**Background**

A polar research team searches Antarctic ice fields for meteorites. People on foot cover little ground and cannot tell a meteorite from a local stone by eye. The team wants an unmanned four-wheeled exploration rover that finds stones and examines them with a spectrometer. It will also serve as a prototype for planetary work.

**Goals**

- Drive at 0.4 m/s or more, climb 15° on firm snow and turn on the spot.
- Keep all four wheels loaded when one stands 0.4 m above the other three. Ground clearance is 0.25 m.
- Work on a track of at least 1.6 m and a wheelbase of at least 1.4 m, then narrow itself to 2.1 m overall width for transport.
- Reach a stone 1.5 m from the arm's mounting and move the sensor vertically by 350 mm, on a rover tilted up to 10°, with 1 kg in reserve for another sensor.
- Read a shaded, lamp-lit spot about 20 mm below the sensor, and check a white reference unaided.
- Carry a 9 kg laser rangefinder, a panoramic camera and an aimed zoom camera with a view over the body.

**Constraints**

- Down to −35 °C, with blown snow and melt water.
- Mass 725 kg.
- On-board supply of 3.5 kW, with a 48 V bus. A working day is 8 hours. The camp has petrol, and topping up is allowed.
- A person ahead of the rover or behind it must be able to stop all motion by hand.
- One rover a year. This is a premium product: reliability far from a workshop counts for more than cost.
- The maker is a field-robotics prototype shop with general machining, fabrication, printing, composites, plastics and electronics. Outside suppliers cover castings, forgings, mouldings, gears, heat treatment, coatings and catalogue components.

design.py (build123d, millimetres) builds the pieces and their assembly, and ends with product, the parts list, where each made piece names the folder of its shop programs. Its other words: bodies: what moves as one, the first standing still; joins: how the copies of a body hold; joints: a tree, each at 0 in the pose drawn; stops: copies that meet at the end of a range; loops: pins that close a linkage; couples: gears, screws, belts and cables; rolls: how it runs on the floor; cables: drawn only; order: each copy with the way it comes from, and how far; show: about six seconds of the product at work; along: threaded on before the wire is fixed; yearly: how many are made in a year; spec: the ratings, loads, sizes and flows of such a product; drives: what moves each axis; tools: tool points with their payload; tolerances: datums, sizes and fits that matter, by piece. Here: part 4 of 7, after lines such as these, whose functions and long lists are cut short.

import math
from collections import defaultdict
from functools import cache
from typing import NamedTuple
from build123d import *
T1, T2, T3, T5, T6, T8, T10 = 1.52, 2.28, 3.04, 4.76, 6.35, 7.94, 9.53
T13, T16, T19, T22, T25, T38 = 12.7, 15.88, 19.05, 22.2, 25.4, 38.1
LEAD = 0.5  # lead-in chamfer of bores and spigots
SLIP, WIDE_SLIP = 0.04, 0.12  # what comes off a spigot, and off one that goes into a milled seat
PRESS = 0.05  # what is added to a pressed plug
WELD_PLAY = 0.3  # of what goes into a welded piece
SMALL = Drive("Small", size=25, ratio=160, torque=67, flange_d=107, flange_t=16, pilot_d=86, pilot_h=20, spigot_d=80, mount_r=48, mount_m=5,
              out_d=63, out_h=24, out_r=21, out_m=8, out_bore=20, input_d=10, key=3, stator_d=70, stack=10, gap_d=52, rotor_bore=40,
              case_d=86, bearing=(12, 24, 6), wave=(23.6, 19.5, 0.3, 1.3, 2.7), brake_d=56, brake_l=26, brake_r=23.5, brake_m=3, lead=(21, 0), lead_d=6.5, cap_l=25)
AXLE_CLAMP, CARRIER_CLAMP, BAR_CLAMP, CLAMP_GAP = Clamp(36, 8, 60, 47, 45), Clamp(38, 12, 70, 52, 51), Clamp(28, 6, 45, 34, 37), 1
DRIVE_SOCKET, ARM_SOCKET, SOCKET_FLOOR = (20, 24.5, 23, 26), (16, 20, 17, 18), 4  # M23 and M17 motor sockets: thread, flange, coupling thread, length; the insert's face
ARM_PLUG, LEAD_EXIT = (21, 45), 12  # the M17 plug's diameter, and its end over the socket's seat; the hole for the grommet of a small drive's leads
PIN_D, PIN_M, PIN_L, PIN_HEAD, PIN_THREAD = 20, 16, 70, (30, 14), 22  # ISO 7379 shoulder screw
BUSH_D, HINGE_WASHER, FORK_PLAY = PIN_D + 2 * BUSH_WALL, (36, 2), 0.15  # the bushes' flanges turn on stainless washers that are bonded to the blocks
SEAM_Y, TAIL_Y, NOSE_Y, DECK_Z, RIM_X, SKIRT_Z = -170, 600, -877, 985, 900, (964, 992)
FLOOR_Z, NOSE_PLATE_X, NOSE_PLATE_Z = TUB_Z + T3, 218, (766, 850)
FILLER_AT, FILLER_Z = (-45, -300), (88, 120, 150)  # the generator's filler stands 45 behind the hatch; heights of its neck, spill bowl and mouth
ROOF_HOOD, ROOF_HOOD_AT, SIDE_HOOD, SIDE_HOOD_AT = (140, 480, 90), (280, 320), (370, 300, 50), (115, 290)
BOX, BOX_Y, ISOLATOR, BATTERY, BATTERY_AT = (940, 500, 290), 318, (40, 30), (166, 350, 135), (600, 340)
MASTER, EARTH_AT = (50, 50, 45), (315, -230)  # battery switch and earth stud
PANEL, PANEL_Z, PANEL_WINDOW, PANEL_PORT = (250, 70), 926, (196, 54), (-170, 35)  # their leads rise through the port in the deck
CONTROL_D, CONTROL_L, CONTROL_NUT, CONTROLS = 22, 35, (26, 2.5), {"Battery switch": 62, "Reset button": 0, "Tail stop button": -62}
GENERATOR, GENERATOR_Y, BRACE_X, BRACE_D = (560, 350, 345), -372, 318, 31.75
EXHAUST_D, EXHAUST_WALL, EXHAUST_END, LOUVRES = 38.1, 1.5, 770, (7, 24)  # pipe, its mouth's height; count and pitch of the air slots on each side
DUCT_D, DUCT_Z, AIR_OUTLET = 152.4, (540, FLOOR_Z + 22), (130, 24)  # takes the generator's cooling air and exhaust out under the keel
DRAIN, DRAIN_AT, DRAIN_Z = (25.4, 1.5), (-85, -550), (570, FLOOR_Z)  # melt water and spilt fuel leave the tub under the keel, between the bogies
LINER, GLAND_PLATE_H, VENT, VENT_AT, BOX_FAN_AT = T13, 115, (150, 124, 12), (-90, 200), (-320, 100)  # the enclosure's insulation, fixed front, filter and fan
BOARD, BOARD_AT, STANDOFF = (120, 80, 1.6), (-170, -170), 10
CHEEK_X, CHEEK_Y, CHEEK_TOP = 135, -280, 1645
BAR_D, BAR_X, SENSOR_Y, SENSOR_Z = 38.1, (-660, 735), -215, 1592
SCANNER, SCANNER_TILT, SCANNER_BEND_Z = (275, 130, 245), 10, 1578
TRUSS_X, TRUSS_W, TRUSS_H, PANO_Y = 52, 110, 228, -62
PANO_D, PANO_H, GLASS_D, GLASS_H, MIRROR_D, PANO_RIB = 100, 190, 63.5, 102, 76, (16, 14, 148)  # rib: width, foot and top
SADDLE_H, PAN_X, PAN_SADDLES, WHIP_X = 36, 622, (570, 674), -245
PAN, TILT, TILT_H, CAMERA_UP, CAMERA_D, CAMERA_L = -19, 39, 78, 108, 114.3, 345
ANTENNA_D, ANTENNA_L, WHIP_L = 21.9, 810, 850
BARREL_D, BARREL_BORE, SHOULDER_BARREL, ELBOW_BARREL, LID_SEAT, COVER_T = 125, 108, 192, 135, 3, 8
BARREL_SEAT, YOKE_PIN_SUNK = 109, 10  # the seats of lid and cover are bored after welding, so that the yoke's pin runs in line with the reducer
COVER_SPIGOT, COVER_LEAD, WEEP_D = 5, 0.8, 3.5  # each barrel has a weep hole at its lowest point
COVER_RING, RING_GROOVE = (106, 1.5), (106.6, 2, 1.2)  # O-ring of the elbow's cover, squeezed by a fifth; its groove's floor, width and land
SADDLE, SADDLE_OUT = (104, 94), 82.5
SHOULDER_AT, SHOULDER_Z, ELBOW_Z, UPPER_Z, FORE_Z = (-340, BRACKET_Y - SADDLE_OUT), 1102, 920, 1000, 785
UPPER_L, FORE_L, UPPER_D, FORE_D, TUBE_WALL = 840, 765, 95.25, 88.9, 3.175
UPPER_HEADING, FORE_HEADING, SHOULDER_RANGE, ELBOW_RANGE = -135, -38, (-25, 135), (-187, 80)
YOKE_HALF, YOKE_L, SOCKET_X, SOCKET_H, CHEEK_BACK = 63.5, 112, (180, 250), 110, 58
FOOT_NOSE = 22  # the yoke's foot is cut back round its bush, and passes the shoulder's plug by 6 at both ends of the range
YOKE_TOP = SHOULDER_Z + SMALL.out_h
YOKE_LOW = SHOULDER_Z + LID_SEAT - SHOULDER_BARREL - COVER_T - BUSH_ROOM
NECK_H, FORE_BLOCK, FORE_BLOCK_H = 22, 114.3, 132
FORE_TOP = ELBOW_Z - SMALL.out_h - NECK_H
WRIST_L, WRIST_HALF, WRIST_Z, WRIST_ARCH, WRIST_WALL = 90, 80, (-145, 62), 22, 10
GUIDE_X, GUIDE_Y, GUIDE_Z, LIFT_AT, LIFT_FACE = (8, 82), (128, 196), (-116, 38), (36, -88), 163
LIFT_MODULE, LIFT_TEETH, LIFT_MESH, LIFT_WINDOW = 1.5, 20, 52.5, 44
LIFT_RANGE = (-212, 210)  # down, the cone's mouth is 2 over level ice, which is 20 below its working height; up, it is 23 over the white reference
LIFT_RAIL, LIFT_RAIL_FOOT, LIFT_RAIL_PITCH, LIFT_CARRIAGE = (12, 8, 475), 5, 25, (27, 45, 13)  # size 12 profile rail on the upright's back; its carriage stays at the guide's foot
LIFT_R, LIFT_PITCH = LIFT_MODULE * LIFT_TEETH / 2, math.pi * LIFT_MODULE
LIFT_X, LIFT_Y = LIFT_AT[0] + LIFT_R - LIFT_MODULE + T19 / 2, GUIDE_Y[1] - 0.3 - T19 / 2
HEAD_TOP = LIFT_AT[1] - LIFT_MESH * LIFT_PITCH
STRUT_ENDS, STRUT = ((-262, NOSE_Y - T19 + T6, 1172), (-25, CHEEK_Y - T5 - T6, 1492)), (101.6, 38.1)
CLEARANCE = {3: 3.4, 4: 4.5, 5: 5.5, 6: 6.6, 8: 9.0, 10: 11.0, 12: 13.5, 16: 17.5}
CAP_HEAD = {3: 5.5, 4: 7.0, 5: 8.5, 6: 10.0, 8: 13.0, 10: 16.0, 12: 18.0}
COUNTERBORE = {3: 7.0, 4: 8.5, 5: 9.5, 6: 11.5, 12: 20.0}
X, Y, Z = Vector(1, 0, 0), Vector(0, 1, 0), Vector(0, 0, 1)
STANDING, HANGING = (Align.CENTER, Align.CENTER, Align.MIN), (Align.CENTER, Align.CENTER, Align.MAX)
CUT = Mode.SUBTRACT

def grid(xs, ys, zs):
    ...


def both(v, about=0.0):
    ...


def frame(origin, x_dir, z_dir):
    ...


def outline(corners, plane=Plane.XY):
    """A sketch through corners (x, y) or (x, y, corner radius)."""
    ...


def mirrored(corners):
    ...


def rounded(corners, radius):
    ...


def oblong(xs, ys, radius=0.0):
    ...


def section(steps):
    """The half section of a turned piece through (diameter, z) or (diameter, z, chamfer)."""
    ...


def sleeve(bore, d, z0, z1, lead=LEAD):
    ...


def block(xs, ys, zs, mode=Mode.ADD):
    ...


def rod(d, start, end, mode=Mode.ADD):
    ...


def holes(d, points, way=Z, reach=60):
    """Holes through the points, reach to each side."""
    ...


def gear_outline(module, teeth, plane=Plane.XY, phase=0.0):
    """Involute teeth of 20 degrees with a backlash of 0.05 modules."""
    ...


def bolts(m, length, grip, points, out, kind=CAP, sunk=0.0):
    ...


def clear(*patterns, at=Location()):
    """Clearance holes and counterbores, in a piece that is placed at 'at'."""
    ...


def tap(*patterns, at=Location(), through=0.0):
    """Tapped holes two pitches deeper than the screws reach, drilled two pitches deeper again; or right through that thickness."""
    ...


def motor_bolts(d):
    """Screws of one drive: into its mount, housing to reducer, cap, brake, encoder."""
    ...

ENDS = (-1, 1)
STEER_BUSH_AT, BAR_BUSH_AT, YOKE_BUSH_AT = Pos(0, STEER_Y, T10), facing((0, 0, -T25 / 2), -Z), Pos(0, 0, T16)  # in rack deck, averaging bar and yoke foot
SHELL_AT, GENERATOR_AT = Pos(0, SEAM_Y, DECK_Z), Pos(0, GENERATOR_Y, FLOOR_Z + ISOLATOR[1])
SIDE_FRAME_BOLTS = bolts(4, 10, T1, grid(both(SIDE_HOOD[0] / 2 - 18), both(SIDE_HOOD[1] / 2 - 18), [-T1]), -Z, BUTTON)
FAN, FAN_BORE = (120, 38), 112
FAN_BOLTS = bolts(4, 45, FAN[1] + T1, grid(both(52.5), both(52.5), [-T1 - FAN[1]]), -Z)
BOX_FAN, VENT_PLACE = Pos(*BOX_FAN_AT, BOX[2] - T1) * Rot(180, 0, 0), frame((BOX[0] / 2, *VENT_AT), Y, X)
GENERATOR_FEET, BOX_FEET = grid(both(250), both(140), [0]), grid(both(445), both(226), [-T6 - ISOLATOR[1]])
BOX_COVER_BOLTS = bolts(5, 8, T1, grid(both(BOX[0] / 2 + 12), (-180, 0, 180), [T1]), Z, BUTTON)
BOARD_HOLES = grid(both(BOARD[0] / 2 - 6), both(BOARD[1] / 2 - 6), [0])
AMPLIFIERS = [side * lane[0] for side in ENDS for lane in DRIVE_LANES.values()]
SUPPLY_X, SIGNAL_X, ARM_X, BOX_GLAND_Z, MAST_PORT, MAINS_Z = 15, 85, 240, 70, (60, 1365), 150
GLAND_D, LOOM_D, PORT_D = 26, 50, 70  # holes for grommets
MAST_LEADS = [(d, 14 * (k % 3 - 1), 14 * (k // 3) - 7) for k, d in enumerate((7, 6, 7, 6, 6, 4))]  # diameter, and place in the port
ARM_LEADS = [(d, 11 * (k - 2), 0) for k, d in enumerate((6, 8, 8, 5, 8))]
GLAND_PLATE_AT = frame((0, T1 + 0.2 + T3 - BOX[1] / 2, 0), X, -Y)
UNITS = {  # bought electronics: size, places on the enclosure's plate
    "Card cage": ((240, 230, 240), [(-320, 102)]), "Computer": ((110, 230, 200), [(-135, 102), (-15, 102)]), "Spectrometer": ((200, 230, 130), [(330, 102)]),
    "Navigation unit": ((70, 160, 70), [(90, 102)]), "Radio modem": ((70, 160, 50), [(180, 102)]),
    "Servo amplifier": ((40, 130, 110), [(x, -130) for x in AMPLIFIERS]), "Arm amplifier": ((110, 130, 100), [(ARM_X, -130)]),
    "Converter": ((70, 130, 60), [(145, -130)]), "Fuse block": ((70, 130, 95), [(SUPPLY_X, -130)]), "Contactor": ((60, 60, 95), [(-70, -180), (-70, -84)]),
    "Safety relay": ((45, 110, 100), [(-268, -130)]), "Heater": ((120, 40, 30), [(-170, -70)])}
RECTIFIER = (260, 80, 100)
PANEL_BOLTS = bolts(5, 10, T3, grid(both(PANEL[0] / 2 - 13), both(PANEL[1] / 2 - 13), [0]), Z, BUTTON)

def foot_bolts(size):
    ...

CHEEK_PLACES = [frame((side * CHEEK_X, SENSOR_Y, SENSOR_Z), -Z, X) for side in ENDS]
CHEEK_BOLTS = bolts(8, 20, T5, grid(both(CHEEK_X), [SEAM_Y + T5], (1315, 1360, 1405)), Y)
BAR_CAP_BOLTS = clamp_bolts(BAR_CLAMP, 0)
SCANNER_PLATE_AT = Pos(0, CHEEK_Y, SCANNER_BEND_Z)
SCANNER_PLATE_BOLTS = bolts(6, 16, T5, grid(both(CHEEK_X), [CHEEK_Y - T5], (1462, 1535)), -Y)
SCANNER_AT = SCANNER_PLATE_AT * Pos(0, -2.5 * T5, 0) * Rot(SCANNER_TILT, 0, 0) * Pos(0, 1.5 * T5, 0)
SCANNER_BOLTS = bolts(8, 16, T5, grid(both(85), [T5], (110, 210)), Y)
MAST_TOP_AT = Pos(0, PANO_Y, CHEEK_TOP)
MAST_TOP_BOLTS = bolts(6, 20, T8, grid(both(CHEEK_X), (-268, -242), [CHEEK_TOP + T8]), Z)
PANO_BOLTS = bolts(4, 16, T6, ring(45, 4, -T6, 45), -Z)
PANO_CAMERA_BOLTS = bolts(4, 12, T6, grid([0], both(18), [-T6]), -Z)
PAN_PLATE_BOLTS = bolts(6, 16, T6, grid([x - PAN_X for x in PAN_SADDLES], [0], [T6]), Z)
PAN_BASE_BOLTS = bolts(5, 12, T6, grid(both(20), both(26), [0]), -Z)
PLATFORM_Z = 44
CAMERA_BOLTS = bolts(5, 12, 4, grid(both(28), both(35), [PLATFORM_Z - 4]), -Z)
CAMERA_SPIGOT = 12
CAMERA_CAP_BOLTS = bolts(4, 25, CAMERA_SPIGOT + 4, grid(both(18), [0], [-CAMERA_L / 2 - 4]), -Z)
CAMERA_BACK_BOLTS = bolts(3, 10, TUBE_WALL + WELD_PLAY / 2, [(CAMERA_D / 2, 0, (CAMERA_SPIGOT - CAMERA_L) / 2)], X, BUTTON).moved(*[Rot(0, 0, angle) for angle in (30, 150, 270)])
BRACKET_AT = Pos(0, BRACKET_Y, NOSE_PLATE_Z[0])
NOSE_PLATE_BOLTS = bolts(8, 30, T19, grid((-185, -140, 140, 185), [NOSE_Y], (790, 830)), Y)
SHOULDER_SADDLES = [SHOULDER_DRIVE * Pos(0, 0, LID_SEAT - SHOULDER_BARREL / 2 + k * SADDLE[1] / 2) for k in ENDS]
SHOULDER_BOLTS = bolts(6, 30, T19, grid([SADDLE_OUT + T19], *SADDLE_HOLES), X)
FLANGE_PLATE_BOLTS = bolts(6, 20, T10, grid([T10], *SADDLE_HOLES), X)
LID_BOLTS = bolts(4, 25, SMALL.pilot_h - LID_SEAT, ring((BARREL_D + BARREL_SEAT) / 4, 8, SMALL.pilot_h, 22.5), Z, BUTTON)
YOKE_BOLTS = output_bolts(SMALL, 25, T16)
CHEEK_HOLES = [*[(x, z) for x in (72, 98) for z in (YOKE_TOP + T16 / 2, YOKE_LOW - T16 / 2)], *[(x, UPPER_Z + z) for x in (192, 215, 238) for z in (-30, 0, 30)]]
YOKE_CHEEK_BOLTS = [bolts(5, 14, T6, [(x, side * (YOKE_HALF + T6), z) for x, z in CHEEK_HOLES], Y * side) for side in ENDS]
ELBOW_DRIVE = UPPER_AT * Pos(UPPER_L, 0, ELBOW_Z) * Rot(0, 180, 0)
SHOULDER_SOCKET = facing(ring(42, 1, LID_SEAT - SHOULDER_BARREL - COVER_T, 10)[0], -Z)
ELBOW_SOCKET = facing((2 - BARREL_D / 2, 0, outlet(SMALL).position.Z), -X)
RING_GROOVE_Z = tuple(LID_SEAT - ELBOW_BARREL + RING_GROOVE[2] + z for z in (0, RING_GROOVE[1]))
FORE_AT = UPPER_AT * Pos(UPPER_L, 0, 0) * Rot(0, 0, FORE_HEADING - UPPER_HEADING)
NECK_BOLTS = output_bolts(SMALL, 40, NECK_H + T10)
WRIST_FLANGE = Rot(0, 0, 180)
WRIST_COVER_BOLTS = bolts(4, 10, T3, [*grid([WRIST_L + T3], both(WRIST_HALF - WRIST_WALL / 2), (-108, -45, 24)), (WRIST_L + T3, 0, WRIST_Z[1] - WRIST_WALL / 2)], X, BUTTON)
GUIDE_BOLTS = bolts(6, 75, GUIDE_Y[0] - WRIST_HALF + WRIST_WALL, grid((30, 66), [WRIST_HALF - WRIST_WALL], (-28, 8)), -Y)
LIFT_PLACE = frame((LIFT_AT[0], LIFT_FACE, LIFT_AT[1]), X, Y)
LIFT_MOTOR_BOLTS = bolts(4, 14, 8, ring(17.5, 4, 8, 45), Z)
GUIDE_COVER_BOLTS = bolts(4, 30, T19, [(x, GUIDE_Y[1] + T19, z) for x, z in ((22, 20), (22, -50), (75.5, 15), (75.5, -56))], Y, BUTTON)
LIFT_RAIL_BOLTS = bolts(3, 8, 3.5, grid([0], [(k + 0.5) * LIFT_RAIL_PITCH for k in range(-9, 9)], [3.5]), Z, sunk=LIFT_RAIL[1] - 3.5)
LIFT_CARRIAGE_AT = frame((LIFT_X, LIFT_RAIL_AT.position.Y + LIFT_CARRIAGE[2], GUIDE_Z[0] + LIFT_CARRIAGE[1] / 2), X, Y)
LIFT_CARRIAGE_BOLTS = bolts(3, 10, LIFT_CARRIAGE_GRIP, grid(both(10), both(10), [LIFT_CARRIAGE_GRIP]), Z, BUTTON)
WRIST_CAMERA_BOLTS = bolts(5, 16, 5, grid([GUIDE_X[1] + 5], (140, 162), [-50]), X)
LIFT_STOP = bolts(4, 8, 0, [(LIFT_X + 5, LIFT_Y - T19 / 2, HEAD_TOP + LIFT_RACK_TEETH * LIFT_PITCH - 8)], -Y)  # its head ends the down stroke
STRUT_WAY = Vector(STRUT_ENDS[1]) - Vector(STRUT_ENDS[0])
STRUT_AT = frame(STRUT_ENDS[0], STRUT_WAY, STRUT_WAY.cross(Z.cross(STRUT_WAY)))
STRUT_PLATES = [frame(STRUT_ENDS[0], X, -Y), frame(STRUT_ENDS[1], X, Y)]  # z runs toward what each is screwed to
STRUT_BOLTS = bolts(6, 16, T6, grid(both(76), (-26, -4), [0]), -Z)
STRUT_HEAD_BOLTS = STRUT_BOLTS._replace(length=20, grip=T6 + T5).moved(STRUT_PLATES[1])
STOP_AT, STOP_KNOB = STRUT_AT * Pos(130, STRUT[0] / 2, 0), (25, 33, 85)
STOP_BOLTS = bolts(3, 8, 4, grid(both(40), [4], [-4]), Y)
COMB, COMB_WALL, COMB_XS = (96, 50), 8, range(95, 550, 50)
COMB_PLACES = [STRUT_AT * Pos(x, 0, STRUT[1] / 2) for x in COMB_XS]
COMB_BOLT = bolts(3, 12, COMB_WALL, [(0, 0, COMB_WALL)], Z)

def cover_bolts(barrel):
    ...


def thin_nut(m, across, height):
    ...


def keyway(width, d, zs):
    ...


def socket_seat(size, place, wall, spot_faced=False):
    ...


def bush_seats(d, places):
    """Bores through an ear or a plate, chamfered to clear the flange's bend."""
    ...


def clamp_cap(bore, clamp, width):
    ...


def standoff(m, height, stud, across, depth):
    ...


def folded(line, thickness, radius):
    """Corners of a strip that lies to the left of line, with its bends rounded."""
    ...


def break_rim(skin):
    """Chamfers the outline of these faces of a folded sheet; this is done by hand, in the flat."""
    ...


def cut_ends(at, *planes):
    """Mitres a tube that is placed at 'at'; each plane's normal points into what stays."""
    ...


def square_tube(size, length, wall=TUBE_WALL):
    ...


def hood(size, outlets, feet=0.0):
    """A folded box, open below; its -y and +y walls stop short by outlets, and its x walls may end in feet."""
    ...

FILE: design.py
def make_side_frame():
    with BuildPart() as part:
        extrude(outline(oblong(both(SIDE_HOOD[0] / 2 + 5), both(SIDE_HOOD[1] / 2 + 5), 5)), T10)
        extrude(outline(oblong(both(SIDE_HOOD[0] / 2 - 35), both(SIDE_HOOD[1] / 2 - 35), 5)), T10, mode=CUT)
        tap(SIDE_FRAME_BOLTS, through=T10)
    return part.part


def make_fan_ring():
    with BuildPart() as part:
        extrude(outline(oblong(both(FAN[0] / 2), both(FAN[0] / 2), 6)), T5)
        holes(FAN_BORE, [(0, 0, 0)])
        tap(FAN_BOLTS, through=T5)
    return part.part


def make_fan():
    with BuildPart() as part:
        extrude(outline(oblong(both(FAN[0] / 2), both(FAN[0] / 2), 6), Plane.XY.offset(-T1)), -FAN[1])
        revolve(sleeve(50, FAN_BORE, -34, 0, 0), Axis.Z, mode=CUT)
        for angle in (0, 90):
            with Locations(Rot(0, 0, angle) * Pos(0, 0, -18)):
                Box(106, 22, 3, rotation=(30, 0, 0))
        clear(FAN_BOLTS)
    return part.part


# ---------------------------------------------------------------- Supply and electronics

ISOLATOR_BOLTS = (bolts(8, 10, T3, [(0, 0, -T3)], -Z), bolts(8, 14, T6, [(0, 0, ISOLATOR[1] + T6)], Z))


def make_isolator():
    with BuildPart() as part:
        Cylinder(ISOLATOR[0] / 2, ISOLATOR[1], align=STANDING)
        rod(8, (0, 0, 0), (0, 0, 9.5), CUT)
        rod(8, (0, 0, ISOLATOR[1]), (0, 0, ISOLATOR[1] - 9.5), CUT)
    return part.part


def make_generator():
    """Its blower draws through the grille at the right end, and drives the cooling air down round the exhaust. Its service side faces the hatch."""
    x, y, height, front = GENERATOR[0] / 2, GENERATOR[1] / 2, GENERATOR[2], -135
    (fill_x, fill_y), (neck_z, bowl, mouth), (drain_x, drain_y) = FILLER_AT, FILLER_Z, (DRAIN_AT[0], DRAIN_AT[1] - GENERATOR_Y)
    with BuildPart() as part:
        extrude(outline(oblong(both(x), both(y), 15)), T6)
        extrude(outline([(front, 0), (y, 0), (y, height, 25), (-70, height, 40), (front, 280, 20)], Plane.YZ), 235, both=True)
        rod(200, (-235, 0, 115), (-262, 0, 115))
        block((15, 105), (front, front - 25), (125, 205))  # air filter
        rod(22, (-10, front, 190), (-10, front - 35, 190))  # spark plug's cap
        rod(30, (30, front + 15, 55), (30, front - 35, 105))  # oil filler, through which the oil is also drawn off
        with BuildLine() as neck:
            FilletPolyline((fill_x, front, neck_z), (fill_x, fill_y, neck_z), (fill_x, fill_y, mouth), radius=30)
        with BuildSketch(Plane((fill_x, front, neck_z), z_dir=Y)):
            Circle(20)
        sweep(path=neck.line)
        rod(52, (fill_x, fill_y, mouth), (fill_x, fill_y, mouth + 15))
        rod(80, (fill_x, fill_y, bowl), (fill_x, fill_y, bowl + 25))  # the spill bowl under the filler's cap, and its overflow down to the drain
        revolve(Pos(fill_x, fill_y, 0) * sleeve(44, 76, bowl + 3, bowl + 25, 0), Axis((fill_x, fill_y, 0), Z), mode=CUT)
        overflow = ((fill_x - 30, fill_y, bowl + 2), (fill_x - 30, fill_y, bowl - 22), (drain_x, drain_y, neck_z - 10), (drain_x, drain_y, 5 - ISOLATOR[1]))
        for d, mode, top in ((10, Mode.ADD, 0), (7, CUT, 2)):
            with BuildLine() as pipe:
                FilletPolyline(Vector(overflow[0]) + Z * top, *overflow[1:], radius=20)
            with BuildSketch(Plane(overflow[-1])):
                Circle(d / 2)
            sweep(path=pipe.line, mode=mode)
        revolve(sleeve(AIR_OUTLET[0] - 3, AIR_OUTLET[0], -AIR_OUTLET[1], 0, 0), Axis.Z)
        revolve(sleeve(50, AIR_OUTLET[0] - 3, 0, 40, 0), Axis.Z, mode=CUT)
        rod(EXHAUST_D - 2 * EXHAUST_WALL - WELD_PLAY, (0, 0, 10), (0, 0, -50))
        rod(30, (0, 0, 0), (0, 0, -50), CUT)
        holes(CLEARANCE[8], GENERATOR_FEET, reach=10)
    return part.part


def make_exhaust_pipe():
    """Ends in the air duct, where the cooling air thins the exhaust."""
    with BuildPart() as part:
        revolve(sleeve(EXHAUST_D - 2 * EXHAUST_WALL, EXHAUST_D, EXHAUST_END - GENERATOR_AT.position.Z, -20, 0), Axis.Z)
    return part.part


def cased_unit(size):
    """A closed unit with a foot at each end and a connector block on top."""
    x, y, height = size[0] / 2, size[1] / 2, size[2]
    with BuildPart() as part:
        block(both(x), both(y), (0, height - 10))
        block(both(min(x, 30)), both(y + 16), (0, 3))
        block(both(0.6 * x), (-y + 4, -y + 20), (0, height))
        clear(foot_bolts(size))
    return part.part


def make_battery():
    return cased_unit(BATTERY)


def make_rectifier():
    return cased_unit(RECTIFIER)


def make_control_panel():
    with BuildPart() as part:
        extrude(outline(oblong(both(PANEL[0] / 2), both(PANEL[1] / 2), 5)), -T3)
        holes(CONTROL_D + 0.3, grid(CONTROLS.values(), [0], [0]))
        clear(PANEL_BOLTS)
    return part.part


def make_battery_switch():
    """Its neck and key pass the panel from behind."""
    with BuildPart() as part:
        block(both(MASTER[0] / 2), both(MASTER[1] / 2), (-T3, -T3 - MASTER[2]))
        rod(CONTROL_D, (0, 0, -T3), (0, 0, 10))
        block(both(3), both(10), (10, 32))
    return part.part


def panel_button(head):
    """For a 22.3 hole in a panel under z = 0; head is its section above the bezel."""
    with BuildPart() as part:
        revolve(section([(0, -CONTROL_L), (CONTROL_D - 3, -CONTROL_L), (CONTROL_D - 3, -13), (CONTROL_D, -13), (CONTROL_D, 0), (29.5, 0), (29.5, 11, 1), *head]), Axis.Z)
    return part.part


def make_reset_button():
    return panel_button([(23, 11), (23, 10), (0, 10)])


def make_tail_stop_button():
    return panel_button([(18, 11), (18, 20), (40, 20, 1), (40, 39, 7), (0, 39)])


def make_panel_nut():
    return thin_nut(CONTROL_D, *CONTROL_NUT)


def make_card_cage():
    return cased_unit(UNITS["Card cage"][0])


def make_computer():
    return cased_unit(UNITS["Computer"][0])


def make_servo_amplifier():
    return cased_unit(UNITS["Servo amplifier"][0])


def make_arm_amplifier():
    return cased_unit(UNITS["Arm amplifier"][0])


def make_spectrometer():
    return cased_unit(UNITS["Spectrometer"][0])


def make_converter():
    return cased_unit(UNITS["Converter"][0])


def make_contactor():
    return cased_unit(UNITS["Contactor"][0])


def make_fuse_block():
    return cased_unit(UNITS["Fuse block"][0])


def make_safety_relay():
    return cased_unit(UNITS["Safety relay"][0])


def make_navigation_unit():
    return cased_unit(UNITS["Navigation unit"][0])


def make_radio_modem():
    return cased_unit(UNITS["Radio modem"][0])


def make_heater():
    return cased_unit(UNITS["Heater"][0])


def make_enclosure_plate():
    with BuildPart() as part:
        extrude(outline(oblong(both(BOX[0] / 2 + 24), both(BOX[1] / 2 + 4), 5)), -T6)
        holes(CLEARANCE[8], BOX_FEET)
        holes(3, [Vector(*BOARD_AT) + p for p in BOARD_HOLES])
        tap(BOX_COVER_BOLTS, *[foot_bolts(size).moved(*[Pos(*p) for p in places]) for size, places in UNITS.values()], through=T6)
    return part.part


def make_enclosure_cover():
    """Lifts off over the gland plate, which keeps all cables."""
    with BuildPart() as part:
        add(hood(BOX, (GLAND_PLATE_H - 13, 0), feet=22))
        clear(BOX_COVER_BOLTS, FAN_BOLTS.moved(BOX_FAN))
        holes(FAN_BORE, [BOX_FAN.position], reach=5)
        with Locations(VENT_PLACE):
            Box(VENT[1] + 1, VENT[1] + 1, 10, mode=CUT)
    return part.part


BOX_ROOM = (BOX[0] / 2 - T1, BOX[1] / 2 - T1, BOX[2] - T1)  # half width, half depth and height inside the cover


def make_gland_plate():
    with BuildPart() as part:
        block(both(BOX_ROOM[0] - 0.5), (0, GLAND_PLATE_H), (0, T3))
        holes(GLAND_D, grid(AMPLIFIERS, [BOX_GLAND_Z], [0]))
        holes(LOOM_D, grid((SUPPLY_X, SIGNAL_X, ARM_X), [BOX_GLAND_Z], [0]))
    return part.part


def make_top_liner():
    x, y, z = BOX_ROOM
    with BuildPart() as part:
        block(both(x - LINER), both(y - LINER), (z - LINER, z))
        extrude(outline(oblong(*[both(FAN[0] / 2, about) for about in BOX_FAN_AT], 8)), z, mode=CUT)
    return part.part


def wall_liner(foot):
    """Runs on into both corners of the cover, and closes them."""
    with BuildPart() as part:
        block(both(BOX_ROOM[0]), both(LINER / 2), (foot, BOX_ROOM[2] - 2))
    return part.part


def make_front_liner():
    return wall_liner(GLAND_PLATE_H)


def make_rear_liner():
    return wall_liner(0)


def end_liner(vented):
    (_, y, z), gland = BOX_ROOM, GLAND_PLATE_AT.position.Y
    with BuildPart() as part:
        extrude(outline([(gland, 0), (y - LINER, 0), (y - LINER, z - 2), (LINER - y, z - 2), (LINER - y, GLAND_PLATE_H), (gland, GLAND_PLATE_H)], Plane.YZ), LINER / 2, both=True)
        if vented:
            block(both(LINER), *[both(VENT[1] / 2, about) for about in VENT_AT], CUT)
    return part.part


def make_left_liner():
    return end_liner(True)


def make_right_liner():
    return end_liner(False)


def make_filter_vent():
    """Its flap stays shut until the enclosure's fan runs."""
    flange, spigot, height = VENT
    with BuildPart() as part:
        extrude(outline(oblong(both(flange / 2), both(flange / 2), 6)), height)
        block(both(spigot / 2), both(spigot / 2), (-T1 - LINER, 0))
        with GridLocations(0, 16, 1, 7):
            Box(spigot - 12, 11, 60, mode=CUT)
    return part.part


def make_stop_board():
    with BuildPart() as part:
        extrude(outline(oblong(both(BOARD[0] / 2), both(BOARD[1] / 2))), BOARD[2])
        holes(3.2, BOARD_HOLES)
    return part.part


def make_standoff():
    return standoff(3, STANDOFF, 6, 5.5, 7)


def grommet(d, wall, leads=()):
    """For a hole of d in a wall that lies under z = 0; open, or a membrane that is pierced for each of its leads."""
    bore = 0 if leads else d - 7
    with BuildPart() as part:
        revolve(section([(bore, 3), (d + 4, 3), (d + 4, 0), (d, 0), (d, -wall), (d + 2, -wall), (d - 1, -wall - 3), (bore, -wall - 3)]), Axis.Z)
        for lead, x, y in leads:
            holes(lead + 0.2, [(x, y, 0)])
    return part.part


def make_deck_grommet():
    return grommet(GLAND_D, T3)


def make_loom_grommet():
    return grommet(LOOM_D, T3)

def make_mains_grommet():
    return grommet(GLAND_D, T5)


def make_port_grommet():
    return grommet(PORT_D, T5, MAST_LEADS)


def make_arm_grommet():
    return grommet(PORT_D, T5, ARM_LEADS)


def make_lead_grommet():
    """Its groove takes the motor cap's wall with its curve."""
    return grommet(LEAD_EXIT, 3.5)


def make_post_grommet():
    return grommet(PANO_GLAND[0], T6)


def tube_plug(d, wall):
    with BuildPart() as part:
        revolve(section([(0, 4), (d, 4, 1.5), (d, 0), (d - 2 * wall + PRESS, 0), (d - 2 * wall + PRESS, -14, 1), (d - 2 * wall - 5, -14), (d - 2 * wall - 5, 0), (0, 0)]), Axis.Z)
    return part.part


def make_bar_plug():
    return tube_plug(BAR_D, TUBE_WALL)


def make_axle_plug():
    return tube_plug(76.2, T6)


# ---------------------------------------------------------------- Mast


def make_mast_cheek():
    """x runs down from the sensor bar, y to the rear."""
    rear, front, top = SEAM_Y - SENSOR_Y, CHEEK_Y - SENSOR_Y, SENSOR_Z - CHEEK_TOP
    with BuildPart() as part:
        extrude(outline([(top, -CLAMP_GAP), (52, -CLAMP_GAP, 10), (95, rear, 10), (300, rear), (300, 0, 10), (185, front, 20), (top, front)]), T19 / 2, both=True)
        holes(BAR_D, [(0, 0, 0)])
        holes(40, [(115, -5, 0)])
        tap(BAR_CAP_BOLTS)
        tap(CHEEK_BOLTS, SCANNER_PLATE_BOLTS, MAST_TOP_BOLTS, at=CHEEK_PLACES[0])
    return part.part


def make_bar_cap():
    return clamp_cap(BAR_D, BAR_CLAMP, T19)


def make_bar_saddle():
    """Carries the whip, or the camera's plate."""
    with BuildPart() as part:
        extrude(outline(mirrored([(BAR_CLAMP.half, -CLAMP_GAP), (BAR_CLAMP.half, -SADDLE_H, 2)])), T19 / 2, both=True)
        holes(BAR_D, [(0, 0, 0)])
        tap(BAR_CAP_BOLTS)
        tap(bolts(6, 16, T6, [(0, -SADDLE_H - T6, 0)], -Y))
    return part.part


def make_sensor_bar():
    with BuildPart() as part:
        rod(BAR_D, (BAR_X[0], 0, 0), (BAR_X[1], 0, 0))
        rod(BAR_D - 2 * TUBE_WALL, (BAR_X[0], 0, 0), (BAR_X[1], 0, 0), CUT)
    return part.part


def make_antenna_socket():
    """Welded on the bar's end."""
    with BuildPart() as part:
        block(both(15), both(T38 / 2), both(60))
        rod(ANTENNA_D + 0.1, (0, 0, 60), (0, 0, 10), CUT)
        holes(17, [(0, 0, 0)])
    return part.part


def make_rod_antenna():
    with BuildPart() as part:
        revolve(section([(0, 0), (ANTENNA_D, 0), (ANTENNA_D, ANTENNA_L + 30), (ANTENNA_D + 3, ANTENNA_L + 30), (ANTENNA_D + 3, ANTENNA_L + 50, 4), (0, ANTENNA_L + 50)]), Axis.Z)
    return part.part


def make_whip_antenna():
    with BuildPart() as part:
        revolve(section([(0, -9), (6, -9), (6, 0), (18, 0), (18, 40), (9, 60), (9, 330), (4, 335), (4, 420), (9, 425), (9, 470), (4, 475), (4, 640), (9, 645), (9, 690), (3, 695), (3, WHIP_L), (0, WHIP_L)]), Axis.Z)
    return part.part


def make_scanner_plate():
    lean, radius = math.radians(SCANNER_TILT), 1.5 * T5
    knee = (radius + T5) * math.tan(lean / 2)
    with BuildPart() as part:
        extrude(outline(folded([(0, -135), (0, knee), (-235 * math.sin(lean), knee + 235 * math.cos(lean))], T5, radius), Plane.YZ), CHEEK_X + 12, both=True)
        break_rim(part.faces().filter_by(lambda f: abs(f.normal_at().Y) > 0.5))
        clear(SCANNER_PLATE_BOLTS, SCANNER_BOLTS.moved(SCANNER_AT), STRUT_HEAD_BOLTS, at=SCANNER_PLATE_AT)
    return part.part


def make_scanner():
    """Outdoor laser scanner; its back lies on y = 0 and it looks along -y."""
    (width, depth, height), low = SCANNER, 14
    with BuildPart() as part:
        extrude(outline(mirrored([(width / 2, 0, 8), (width / 2, -depth, 14)]), Plane.XY.offset(low)), height)
        block(both(width / 2 + 4), (-14, -depth - 6), (low + height - 16, low + height + 3))
        with Locations((0, -depth + 25, 0)):
            for r0, r1, z0, z1 in ((92, 92, low, low + 46), (84, 92, low + 88, low + 108), (92, 92, low + 108, low + 184), (92, 60, low + 184, low + 222)):
                with Locations((0, 0, z0)):
                    Cylinder(r0, z1 - z0, align=STANDING) if r0 == r1 else Cone(r0, r1, z1 - z0, align=STANDING)
        for side in ENDS:
            rod(34, (side * width / 2, -depth / 2, low + 40), (side * (width / 2 + 6), -depth / 2, low + 40))
        tap(SCANNER_BOLTS)
    return part.part


def make_scanner_window():
    with BuildPart() as part:
        with Locations((0, 25 - SCANNER[1], 60)):
            Cone(74, 84, 42, align=STANDING)
        block(both(100), (-SCANNER[1], 0), (0, 120), CUT)
    return part.part


def make_mast_top():
    front = CHEEK_Y + 3 - PANO_Y
    with BuildPart() as part:
        extrude(outline(mirrored([(CHEEK_X + 12, front, 5), (CHEEK_X + 12, front + 60, 5), (TRUSS_X + 14, -TRUSS_W / 2 - 10, 20), (TRUSS_X + 14, TRUSS_W / 2 + 10, 8)])), T8)
        holes(40, [(0, 0, 0)])
        clear(MAST_TOP_BOLTS, at=MAST_TOP_AT)
    return part.part


def make_post_truss():
    half, bay = TRUSS_W / 2 - 12, (TRUSS_H - 12) / 4
    with BuildPart() as part:
        block(both(T5 / 2), both(TRUSS_W / 2), (0, TRUSS_H))
        for k in range(3):
            way, z = (-1) ** k, 6 + bay * (k + 1)
            extrude(outline(rounded([(way * half, z - bay + 12), (way * half, z + bay - 12), (-way * (half - 8), z)], 4), Plane.YZ), T5, both=True, mode=CUT)
    return part.part


PANO_GLAND = (14.5, 30)  # hole and its x


def make_post_cap():
    with BuildPart() as part:
        extrude(outline(oblong(both(TRUSS_X + 10), both(TRUSS_W / 2 + 6), 5)), -T6)
        holes(PANO_GLAND[0], [(PANO_GLAND[1], 0, 0)])
        clear(PANO_BOLTS, PANO_CAMERA_BOLTS)
    return part.part


def make_panorama_housing():
    with BuildPart() as part:
        revolve(section([(80, 0, LEAD), (PANO_D, 0, 1), (PANO_D, PANO_H - 40), (PANO_D - 20, PANO_H - 15), (PANO_D - 20, PANO_H, 1), (GLASS_D + 0.2, PANO_H, LEAD), (GLASS_D + 0.2, PANO_H - 10),
                         (52, PANO_H - 10), (52, PANO_H - 45), (80, PANO_H - 45)]), Axis.Z)
        tap(PANO_BOLTS)
    return part.part


def make_panorama_rib():
    (width, foot, top), wall = PANO_RIB, PANO_D / 2
    with BuildPart() as part:
        extrude(outline([(wall, foot), (wall + width, foot + width, 6), (wall + width, top - width, 6), (wall, top)], Plane.XZ), T5 / 2, both=True)
        holes(8, grid([wall + width / 2], [0], [(foot + top) / 2 + 40 * k for k in (-1, 0, 1)]), Y)
    return part.part


def make_panorama_camera():
    with BuildPart() as part:
        block(both(20), both(25), (0, 110))
        rod(44, (0, 0, 110), (0, 0, 175))
        tap(PANO_CAMERA_BOLTS)
    return part.part


def make_panorama_glass():
    with BuildPart() as part:
        revolve(sleeve(GLASS_D - 2 * TUBE_WALL, GLASS_D, 0, GLASS_H, 0), Axis.Z)
    return part.part


def make_mirror():
    """A polished convex mirror that hangs inside the clear tube; its flange lies on z = 0."""
    r = GLASS_D / 2 - TUBE_WALL - 0.1
    with BuildPart() as part:
        with BuildSketch(Plane.XZ):
            with BuildLine():
                Polyline((0, -34), (0, 18), (MIRROR_D / 2 - 6, 18), (MIRROR_D / 2, 12), (MIRROR_D / 2, 0), (r, 0), (r, -34 + r))
                RadiusArc((r, -34 + r), (0, -34), r)
            make_face()
        revolve(axis=Axis.Z)
    return part.part


def make_pan_plate():
    with BuildPart() as part:
        extrude(outline(oblong((PAN_SADDLES[0] - PAN_X - 14, PAN_SADDLES[1] - PAN_X + 14), both(40), 5)), T6)
        clear(PAN_PLATE_BOLTS, PAN_BASE_BOLTS)
    return part.part


def make_pan_base():
    with BuildPart() as part:
        extrude(outline(oblong(both(36), both(36), 5)), 42)
        rod(20.1, (0, 0, 42), (0, 0, 22), CUT)
        tap(PAN_BASE_BOLTS, at=Pos(0, 0, T6))
    return part.part


def make_pan_head():
    with BuildPart() as part:
        rod(20, (0, 0, 22), (0, 0, 46))
        rod(56, (0, 0, 42.5), (0, 0, 54))
        block(both(34), both(23), (54, TILT_H))
        rod(46, (-34, 0, TILT_H), (34, 0, TILT_H))
        holes(12.1, [(0, 0, TILT_H)], X)
    return part.part


def make_tilt_platform():
    with BuildPart() as part:
        rod(12, (-40, 0, 0), (40, 0, 0))
        for side in ENDS:
            extrude(outline([(-22, PLATFORM_Z), (-11, -12, 8), (11, -12, 8), (22, PLATFORM_Z)], Plane.YZ.offset(side * 38)), 3.5, both=True)
        block(both(41.5), both(44), (PLATFORM_Z - 4, PLATFORM_Z))
        clear(CAMERA_BOLTS)
    return part.part


def make_camera_saddle():
    with BuildPart() as part:
        block(both(38), both(44), (PLATFORM_Z, CAMERA_UP - 42))
        holes(CAMERA_D, [(0, 0, CAMERA_UP)], Y)
        tap(CAMERA_BOLTS)
    return part.part


def make_camera_tube():
    with BuildPart() as part:
        revolve(sleeve(CAMERA_D - 2 * TUBE_WALL, CAMERA_D, *both(CAMERA_L / 2), 0), Axis.Z)
        clear(CAMERA_BACK_BOLTS)
    return part.part


CAMERA_BORE = CAMERA_D - 2 * TUBE_WALL - WELD_PLAY  # both spigots are turned to suit the tube as delivered


def make_camera_back():
    z = -CAMERA_L / 2
    with BuildPart() as part:
        revolve(section([(0, z - 4), (CAMERA_D, z - 4, 1.5), (CAMERA_D, z), (CAMERA_BORE, z), (CAMERA_BORE, z + CAMERA_SPIGOT, LEAD), (0, z + CAMERA_SPIGOT)]), Axis.Z)
        tap(CAMERA_BACK_BOLTS)
        clear(CAMERA_CAP_BOLTS)
        holes(12, [(0, 44, z)])
    return part.part


def make_camera_bezel():
    z = CAMERA_L / 2
    with BuildPart() as part:
        revolve(section([(84, z + 10, 2), (CAMERA_D + 4, z + 10, 2), (CAMERA_D + 4, z), (CAMERA_BORE, z), (CAMERA_BORE, z - 10, LEAD), (96.3, z - 10, LEAD), (96.3, z - 4), (84, z - 4)]), Axis.Z)
    return part.part


def make_camera_window():
    with BuildPart() as part:
        Cylinder(48, 3, align=HANGING)
    return part.part


def make_zoom_camera():
    z = CAMERA_SPIGOT - CAMERA_L / 2
    with BuildPart() as part:
        block(both(32), both(32), (z, z + 170))
        rod(70, (0, 0, z + 170), (0, 0, z + 300))
        tap(CAMERA_CAP_BOLTS)
    return part.part


# ---------------------------------------------------------------- Arm


def make_arm_bracket():
    """A plate across the nose that rises to the shoulder on the right."""
    corners = [(NOSE_PLATE_X, 766, 3), (NOSE_PLATE_X, 868, 3), (-176, 1108, 10), (-176, 1212, 5), (-348, 1212, 5), (-396, 1110, 10), (-396, 905, 10), (-186, 766, 20)]
    with BuildPart() as part:
        extrude(outline([(x, z - NOSE_PLATE_Z[0], r) for x, z, r in corners], Plane.XZ), -T19)
        extrude(outline(rounded([(140, 100), (-265, 335), (-265, 100)], 12), Plane.XZ.offset(-T19)), 11, mode=CUT)
        clear(SHOULDER_BOLTS.moved(*SHOULDER_SADDLES), at=BRACKET_AT)
        tap(NOSE_PLATE_BOLTS, STRUT_BOLTS.moved(STRUT_PLATES[0]), at=BRACKET_AT)
    return part.part


def make_strut():
    (width, height), xs = STRUT, (-80, STRUT_WAY.length + 80)
    with BuildPart() as part:
        block(xs, both(width / 2), both(height / 2))
        block(xs, both(width / 2 - TUBE_WALL), both(height / 2 - TUBE_WALL), CUT)
        cut_ends(STRUT_AT, (STRUT_ENDS[0], Y), (STRUT_ENDS[1], -Y))
        tap(STOP_BOLTS.moved(STOP_AT), COMB_BOLT.moved(*COMB_PLACES), at=STRUT_AT, through=TUBE_WALL)
    return part.part


def make_strut_plate():
    with BuildPart() as part:
        extrude(outline(oblong(both(85), (-36, 38), 5)), T6)
        clear(STRUT_BOLTS)
    return part.part


def make_cable_comb():
    """One link of the cable duct on the strut."""
    half, height = COMB[0] / 2, COMB[1]
    with BuildPart() as part:
        extrude(outline(oblong(both(half), (0, height), 4), Plane.YZ), T25 / 2, both=True)
        extrude(outline(oblong(both(half - COMB_WALL), (COMB_WALL, height - COMB_WALL), 6), Plane.YZ), T25, both=True, mode=CUT)
        holes(COUNTERBORE[COMB_BOLT.m], [(0, 0, height)], reach=COMB_WALL + 1)
        clear(COMB_BOLT)
    return part.part


def make_stop_box():
    x, y, z = STOP_KNOB
    with BuildPart() as part:
        extrude(outline(oblong(both(62), (0, 2 * y), 5), Plane.XY.offset(z)), 10 - z)
        block(both(50), (0, 4), (-14, 14))
        rod(22.1, STOP_KNOB, (x, y, z - 22), CUT)
        clear(STOP_BOLTS)
    return part.part


def make_stop_button():
    with BuildPart() as part:
        revolve(section([(0, -22), (22, -22), (22, 24), (50, 24), (50, 30), (30, 38), (0, 40)]), Axis.Z)
    return part.part


def barrel(length):
    foot, lid, cover = LID_SEAT - length, -1, LID_SEAT - length + COVER_SPIGOT + 1
    revolve(section([(BARREL_SEAT, foot, COVER_LEAD), (BARREL_D, foot, LEAD), (BARREL_D, LID_SEAT, LEAD), (BARREL_SEAT, LID_SEAT), (BARREL_SEAT, lid), (BARREL_BORE, lid),
                     (BARREL_BORE, cover), (BARREL_SEAT, cover)]), Axis.Z)
    tap(LID_BOLTS, cover_bolts(length))


def make_shoulder_barrel():
    with BuildPart() as part:
        barrel(SHOULDER_BARREL)
    return part.part


def make_elbow_barrel():
    """It stands on its lid, so its weep hole lies at that end."""
    with BuildPart() as part:
        barrel(ELBOW_BARREL)
        socket_seat(ARM_SOCKET, ELBOW_SOCKET, 10, spot_faced=True)
        holes(WEEP_D, [(0, BARREL_D / 2, -WEEP_D)], Y, reach=12)
    return part.part


def make_barrel_lid():
    top, spigot = SMALL.pilot_h, BARREL_SEAT - WIDE_SLIP
    with BuildPart() as part:
        revolve(section([(SMALL.pilot_d, 0, LEAD), (spigot, 0, LEAD), (spigot, LID_SEAT), (BARREL_D, LID_SEAT, LEAD), (BARREL_D, top, 1), (SMALL.pilot_d, top, LEAD)]), Axis.Z)
        clear(LID_BOLTS)
        tap(motor_bolts(SMALL)[0])
    return part.part


def barrel_cover(length, middle):
    """The section runs on through middle, from the spigot's end to the outer face."""
    z, spigot = LID_SEAT - length, BARREL_SEAT - WIDE_SLIP
    revolve(section([(BARREL_D, z - COVER_T, 1), (BARREL_D, z, LEAD), (spigot, z), (spigot, z + COVER_SPIGOT, LEAD), *[(d, z + up, *lead) for d, up, *lead in middle]]), Axis.Z)
    clear(cover_bolts(length))


def make_shoulder_cover():
    """The yoke pin's shoulder is sunk in its boss."""
    seat = YOKE_PIN_SUNK - COVER_T
    top = seat + PIN_THREAD + 2
    with BuildPart() as part:
        barrel_cover(SHOULDER_BARREL, [(32, COVER_SPIGOT), (32, top, 1), (PIN_M, top), (PIN_M, seat), (PIN_D, seat), (PIN_D, -COVER_T, LEAD)])
        socket_seat(ARM_SOCKET, SHOULDER_SOCKET, COVER_T + COVER_SPIGOT)
        holes(WEEP_D, [(0, BARREL_BORE / 2 - 6, LID_SEAT - SHOULDER_BARREL)])
    return part.part


def make_elbow_cover():
    """It faces the sky, and is closed and sealed."""
    with BuildPart() as part:
        barrel_cover(ELBOW_BARREL, [(0, COVER_SPIGOT), (0, -COVER_T)])
        revolve(sleeve(RING_GROOVE[0], BARREL_SEAT, *RING_GROOVE_Z, 0), Axis.Z, mode=CUT)
    return part.part


def make_cover_ring():
    with BuildPart() as part:
        Torus(sum(COVER_RING) / 2, COVER_RING[1] / 2)
    return part.part


def make_barrel_saddle():
    with BuildPart() as part:
        block((42, SADDLE_OUT), both(SADDLE[0] / 2), both(SADDLE[1] / 2))
        holes(BARREL_D, [(0, 0, 0)])
        tap(SHOULDER_BOLTS)
    return part.part


YOKE_TOP_AT, YOKE_LOW_AT = Pos(0, 0, YOKE_TOP), Pos(0, 0, YOKE_LOW - T16)
YOKE_TURN = Rot(0, 0, 90 - UPPER_HEADING)  # the reducer's output holes, as the yoke sees them


def make_yoke_top():
    with BuildPart() as part:
        extrude(outline(oblong((0, YOKE_L), both(YOKE_HALF))), T16)
        Cylinder(YOKE_HALF, T16, align=STANDING)
        rod(SMALL.out_bore - SLIP, (0, 0, 0), (0, 0, -4))
        clear(YOKE_BOLTS.moved(YOKE_TURN), at=Pos(0, 0, SMALL.out_h))
        tap(*YOKE_CHEEK_BOLTS, at=YOKE_TOP_AT)
    return part.part


def make_yoke_foot():
    touch = math.atan2(YOKE_HALF, CHEEK_BACK) + math.acos(FOOT_NOSE / math.hypot(YOKE_HALF, CHEEK_BACK))
    flank = [(FOOT_NOSE * math.cos(touch), FOOT_NOSE * math.sin(touch)), (CHEEK_BACK, YOKE_HALF), (YOKE_L, YOKE_HALF)]
    with BuildPart() as part:
        extrude(outline([*flank, *[(x, -y) for x, y in flank[::-1]]]), T16)
        Cylinder(FOOT_NOSE, T16, align=STANDING)
        bush_seats(BUSH_D, [YOKE_BUSH_AT])
        tap(*YOKE_CHEEK_BOLTS, at=YOKE_LOW_AT)
    return part.part


def make_yoke_cheek():
    top, low, tip = YOKE_TOP + T16 - UPPER_Z, YOKE_LOW - T16 - UPPER_Z, SOCKET_X[1]
    windows = ([(105, 20), (105, 118), (158, 20)], [(128, 108), (176, 22), (176, 76)], [(105, -18), (105, -92), (165, -62), (165, -18)])
    with BuildPart() as part:
        extrude(outline(rounded([(CHEEK_BACK, low), (YOKE_L, low), (tip, -48), (tip, 48), (YOKE_L, top), (CHEEK_BACK, top)], 4), Plane.XZ), T6 / 2, both=True)
        for window in windows:
            extrude(outline(rounded(window, 4), Plane.XZ), T6, both=True, mode=CUT)
        holes(CLEARANCE[5], [(x, 0, z - UPPER_Z) for x, z in CHEEK_HOLES], Y)
    return part.part


def make_tube_socket():
    with BuildPart() as part:
        extrude(outline(oblong(both(YOKE_HALF), both(SOCKET_H / 2), 6), Plane.YZ.offset(SOCKET_X[0])), SOCKET_X[1] - SOCKET_X[0])
        holes(UPPER_D + 0.3, [(SOCKET_X[0], 0, 0)], X, reach=100)
        tap(*YOKE_CHEEK_BOLTS, at=Pos(0, 0, UPPER_Z))
    return part.part


def arm_tube(d, xs):
    with BuildPart() as part:
        rod(d, (xs[0], 0, 0), (xs[1], 0, 0))
        rod(d - 2 * TUBE_WALL, (xs[0], 0, 0), (xs[1], 0, 0), CUT)
    return part.part


UPPER_TUBE, FORE_TUBE = (SOCKET_X[0], UPPER_L - SADDLE_OUT - T10), (FORE_BLOCK / 2, FORE_L - T10)


def make_upper_tube():
    return arm_tube(UPPER_D, UPPER_TUBE)


def make_fore_tube():
    return arm_tube(FORE_D, FORE_TUBE)


TIES = {"Upper": (UPPER_D, (330, 665)), "Fore": (FORE_D, (300, 560))}  # tube, and places along it
SPLICE, SPLICES = (60, 36, 30), ((470, 0), (400, 105))  # cable connectors on the fore tube: size; place along it and angle from its top


def cable_tie(d):
    """Closed round a tube along x and the cables that lie on its +z side."""
    r, bundle, strap = d / 2, 26, 1.2
    rise = r + 13 - bundle
    lean = math.asin((r - bundle) / rise)
    with BuildPart() as part:
        for grown, mode in ((strap, Mode.ADD), (0, CUT)):
            low, high = (((radius + grown) * math.cos(lean), z + (radius + grown) * math.sin(lean)) for radius, z in ((r, 0), (bundle, rise)))
            with BuildSketch(Plane.YZ):
                with BuildLine():
                    for (y, z), crown in ((low, -r - grown), (high, rise + bundle + grown)):
                        ThreePointArc((-y, z), (0, crown), (y, z))
                    for side in ENDS:
                        Line((side * low[0], low[1]), (side * high[0], high[1]))
                make_face()
            extrude(amount=2.4, both=True, mode=mode)
        block(both(4), both(4), (rise + bundle + strap / 2, rise + bundle + 6))
    return part.part


def make_upper_tie():
    return cable_tie(UPPER_D)


def make_fore_tie():
    return cable_tie(FORE_D)


def make_arm_connector():
    """Its hollow foot is stuck to the fore tube, which runs along x."""
    with BuildPart() as part:
        extrude(outline(oblong(both(SPLICE[0] / 2), both(SPLICE[1] / 2), 4)), FORE_D / 2 + SPLICE[2])
        holes(FORE_D, [(0, 0, 0)], X)
        block(both(SPLICE[0]), both(SPLICE[1]), (-1, FORE_D / 4), CUT)
    return part.part


def make_tube_flange():
    with BuildPart() as part:
        extrude(outline(oblong(both(SADDLE[0] / 2 + 2), both(SADDLE[1] / 2 + 4), 8), Plane.YZ), T10)
        holes(60, [(0, 0, 0)], X)
        clear(FLANGE_PLATE_BOLTS)
    return part.part


def make_elbow_neck():
    z, pilot = SMALL.out_h, SMALL.out_bore - SLIP
    with BuildPart() as part:
        revolve(section([(0, z - 4), (pilot, z - 4, LEAD), (pilot, z), (SMALL.out_d, z, 1), (SMALL.out_d, z + 10), (74, z + 16), (74, z + NECK_H, LEAD), (13.8, z + NECK_H), (13.8, z + NECK_H + 5, LEAD), (0, z + NECK_H + 5)]), Axis.Z)
        clear(NECK_BOLTS)
    return part.part


def make_fore_block_top():
    with BuildPart() as part:
        extrude(outline(oblong(both(FORE_BLOCK / 2), both(FORE_BLOCK / 2), 3)), -T10)
        holes(14.1, [(0, 0, 0)])
        clear(NECK_BOLTS.moved(ELBOW_DRIVE), at=FORE_AT * Pos(0, 0, FORE_TOP))
    return part.part


def make_fore_block():
    with BuildPart() as part:
        square_tube(FORE_BLOCK, FORE_BLOCK_H - T10, T6)
    return part.part


def wrist_outline(x, inset=0.0):
    """Straight sides between an arched top and bottom."""
    half, (low, top) = WRIST_HALF - inset, WRIST_Z
    with BuildSketch(Plane.YZ.offset(x)) as sketch:
        with BuildLine():
            for crown, spring in ((top - inset, top - WRIST_ARCH - 0.7 * inset), (low + inset, low + WRIST_ARCH + 0.7 * inset)):
                ThreePointArc((-half, spring), (0, crown), (half, spring))
            for side in ENDS:
                Line((side * half, top - WRIST_ARCH - 0.7 * inset), (side * half, low + WRIST_ARCH + 0.7 * inset))
        make_face()
        fillet(sketch.vertices(), 12)
    return sketch.sketch


def make_wrist_housing():
    with BuildPart() as part:
        extrude(wrist_outline(0), WRIST_L, dir=X)
        extrude(wrist_outline(WRIST_WALL, WRIST_WALL), WRIST_L, dir=X, mode=CUT)
        holes(LIFT_WINDOW, [(LIFT_AT[0], WRIST_HALF, LIFT_AT[1])], Y, reach=20)
        tap(FLANGE_PLATE_BOLTS.moved(WRIST_FLANGE), through=WRIST_WALL)
        tap(WRIST_COVER_BOLTS)
        clear(GUIDE_BOLTS)
    return part.part


def make_wrist_cover():
    with BuildPart() as part:
        extrude(wrist_outline(WRIST_L), T3, dir=X)
        with BuildSketch(Plane.YZ.offset(WRIST_L)):
            with Locations((0, WRIST_Z[0])):
                SlotOverall(120, 30, rotation=90)
        extrude(amount=T3, mode=CUT)
        clear(WRIST_COVER_BOLTS)
    return part.part


def make_guide_spacer():
    with BuildPart() as part:
        extrude(outline(oblong((8, 78), (GUIDE_Z[0], 22), 6), Plane.XZ.offset(-WRIST_HALF)), WRIST_HALF - GUIDE_Y[0])
        holes(LIFT_WINDOW, [(LIFT_AT[0], WRIST_HALF, LIFT_AT[1])], Y)
        clear(GUIDE_BOLTS)
    return part.part


def guide_outline(y):
    (left, right), (low, top) = GUIDE_X, GUIDE_Z
    return outline([(left, low, 12), (right, low, 12), (right, top - 9, 20), ((left + right) / 2, top + 7, 55), (left, top - 9, 20)], Plane.XZ.offset(-y))

def make_lift_guide():
    """Holds the gear motor; the upright runs through its channel."""
    (x, z), half = LIFT_AT, T19 / 2 + 0.3
    with BuildPart() as part:
        extrude(guide_outline(GUIDE_Y[0]), GUIDE_Y[0] - GUIDE_Y[1])
        block(both(half, LIFT_X), both(half, LIFT_Y), both(200), CUT)
        rod(43, (x, GUIDE_Y[0], z), (x, LIFT_FACE, z), CUT)
        rod(45, (x, LIFT_FACE + 8, z), (x, GUIDE_Y[1], z), CUT)
        holes(22.1, [(x, LIFT_FACE, z)], Y)
        stop = LIFT_STOP.seats[0].position
        foot = stop.Z + LIFT_RANGE[0] - CAP_HEAD[LIFT_STOP.m] / 2
        extrude(outline(oblong(both(4.2, stop.X), (foot, 2 * GUIDE_Z[1]), 4), Plane.XZ.offset(4.5 - stop.Y)), -T19, mode=CUT)
        clear(LIFT_MOTOR_BOLTS.moved(LIFT_PLACE))
        tap(GUIDE_BOLTS, GUIDE_COVER_BOLTS, WRIST_CAMERA_BOLTS)
    return part.part


def make_guide_cover():
    """Carries the lift's carriage."""
    (width, length, _), back, foot = LIFT_CARRIAGE, LIFT_CARRIAGE_AT.position.Y, GUIDE_Z[0]
    with BuildPart() as part:
        extrude(guide_outline(GUIDE_Y[1]), -T19)
        block(both(LIFT_RAIL[0] / 2 + 0.5, LIFT_X), (GUIDE_Y[1], GUIDE_Y[1] + LIFT_RAIL[1] + 1), both(200), CUT)
        extrude(outline(oblong(both(width / 2 + 1, LIFT_X), (foot - 20, foot + length + 4), 4), Plane.XZ.offset(-back)), T19, mode=CUT)
        clear(GUIDE_COVER_BOLTS, LIFT_CARRIAGE_BOLTS.moved(LIFT_CARRIAGE_AT))
    return part.part


def lift_rail_side(play):
    side = LIFT_RAIL[0] / 2 + play
    return [(side, 4.5), (side - 1, 5.5), (side, 6.5), (side, LIFT_RAIL[1] + play)]


def make_lift_rail():
    with BuildPart() as part:
        extrude(outline(mirrored([(LIFT_RAIL[0] / 2, 0), *lift_rail_side(0)]), Plane.XZ), LIFT_RAIL[2] / 2, both=True)
        clear(LIFT_RAIL_BOLTS)
    return part.part


def make_lift_carriage():
    """Its top lies on z = 0."""
    (width, length, height), gap = LIFT_CARRIAGE, 3
    corners = [(width / 2, height), (width / 2, gap), (LIFT_RAIL[0] / 2 + SLIP, gap), *lift_rail_side(SLIP)]
    with BuildPart() as part:
        extrude(outline(mirrored([(x, z - height) for x, z in corners]), Plane.XZ), length / 2, both=True)
        tap(LIFT_CARRIAGE_BOLTS)
    return part.part


LIFT_PINION_Z = (LIFT_Y - T19 / 2 - LIFT_FACE, LIFT_Y + T19 / 2 - LIFT_FACE - 1)


def make_lift_motor():
    with BuildPart() as part:
        revolve(section([(0, -130), (36, -130), (36, -100), (40, -100), (40, -50), (42, -50), (42, 0), (22, 0), (22, 3), (10.1, 3), (10.1, -20), (0, -20)]), Axis.Z)
        tap(LIFT_MOTOR_BOLTS)
    return part.part


def make_lift_shaft():
    with BuildPart() as part:
        rod(9.97, (0, 0, -20), (0, 0, LIFT_PINION_Z[1]))
        block((3, 6.2), both(1.5), (LIFT_PINION_Z[0] + 1, LIFT_PINION_Z[1] - 1))
    return part.part


def make_lift_pinion():
    with BuildPart() as part:
        extrude(gear_outline(LIFT_MODULE, LIFT_TEETH, Plane.XY.offset(LIFT_PINION_Z[0])), LIFT_PINION_Z[1] - LIFT_PINION_Z[0])
        holes(10, [(0, 0, 0)])
        keyway(3, 10, both(60))
    return part.part


UPRIGHT_AT = frame((LIFT_AT[0] + LIFT_R, LIFT_Y + T19 / 2, HEAD_TOP), X, -Y)
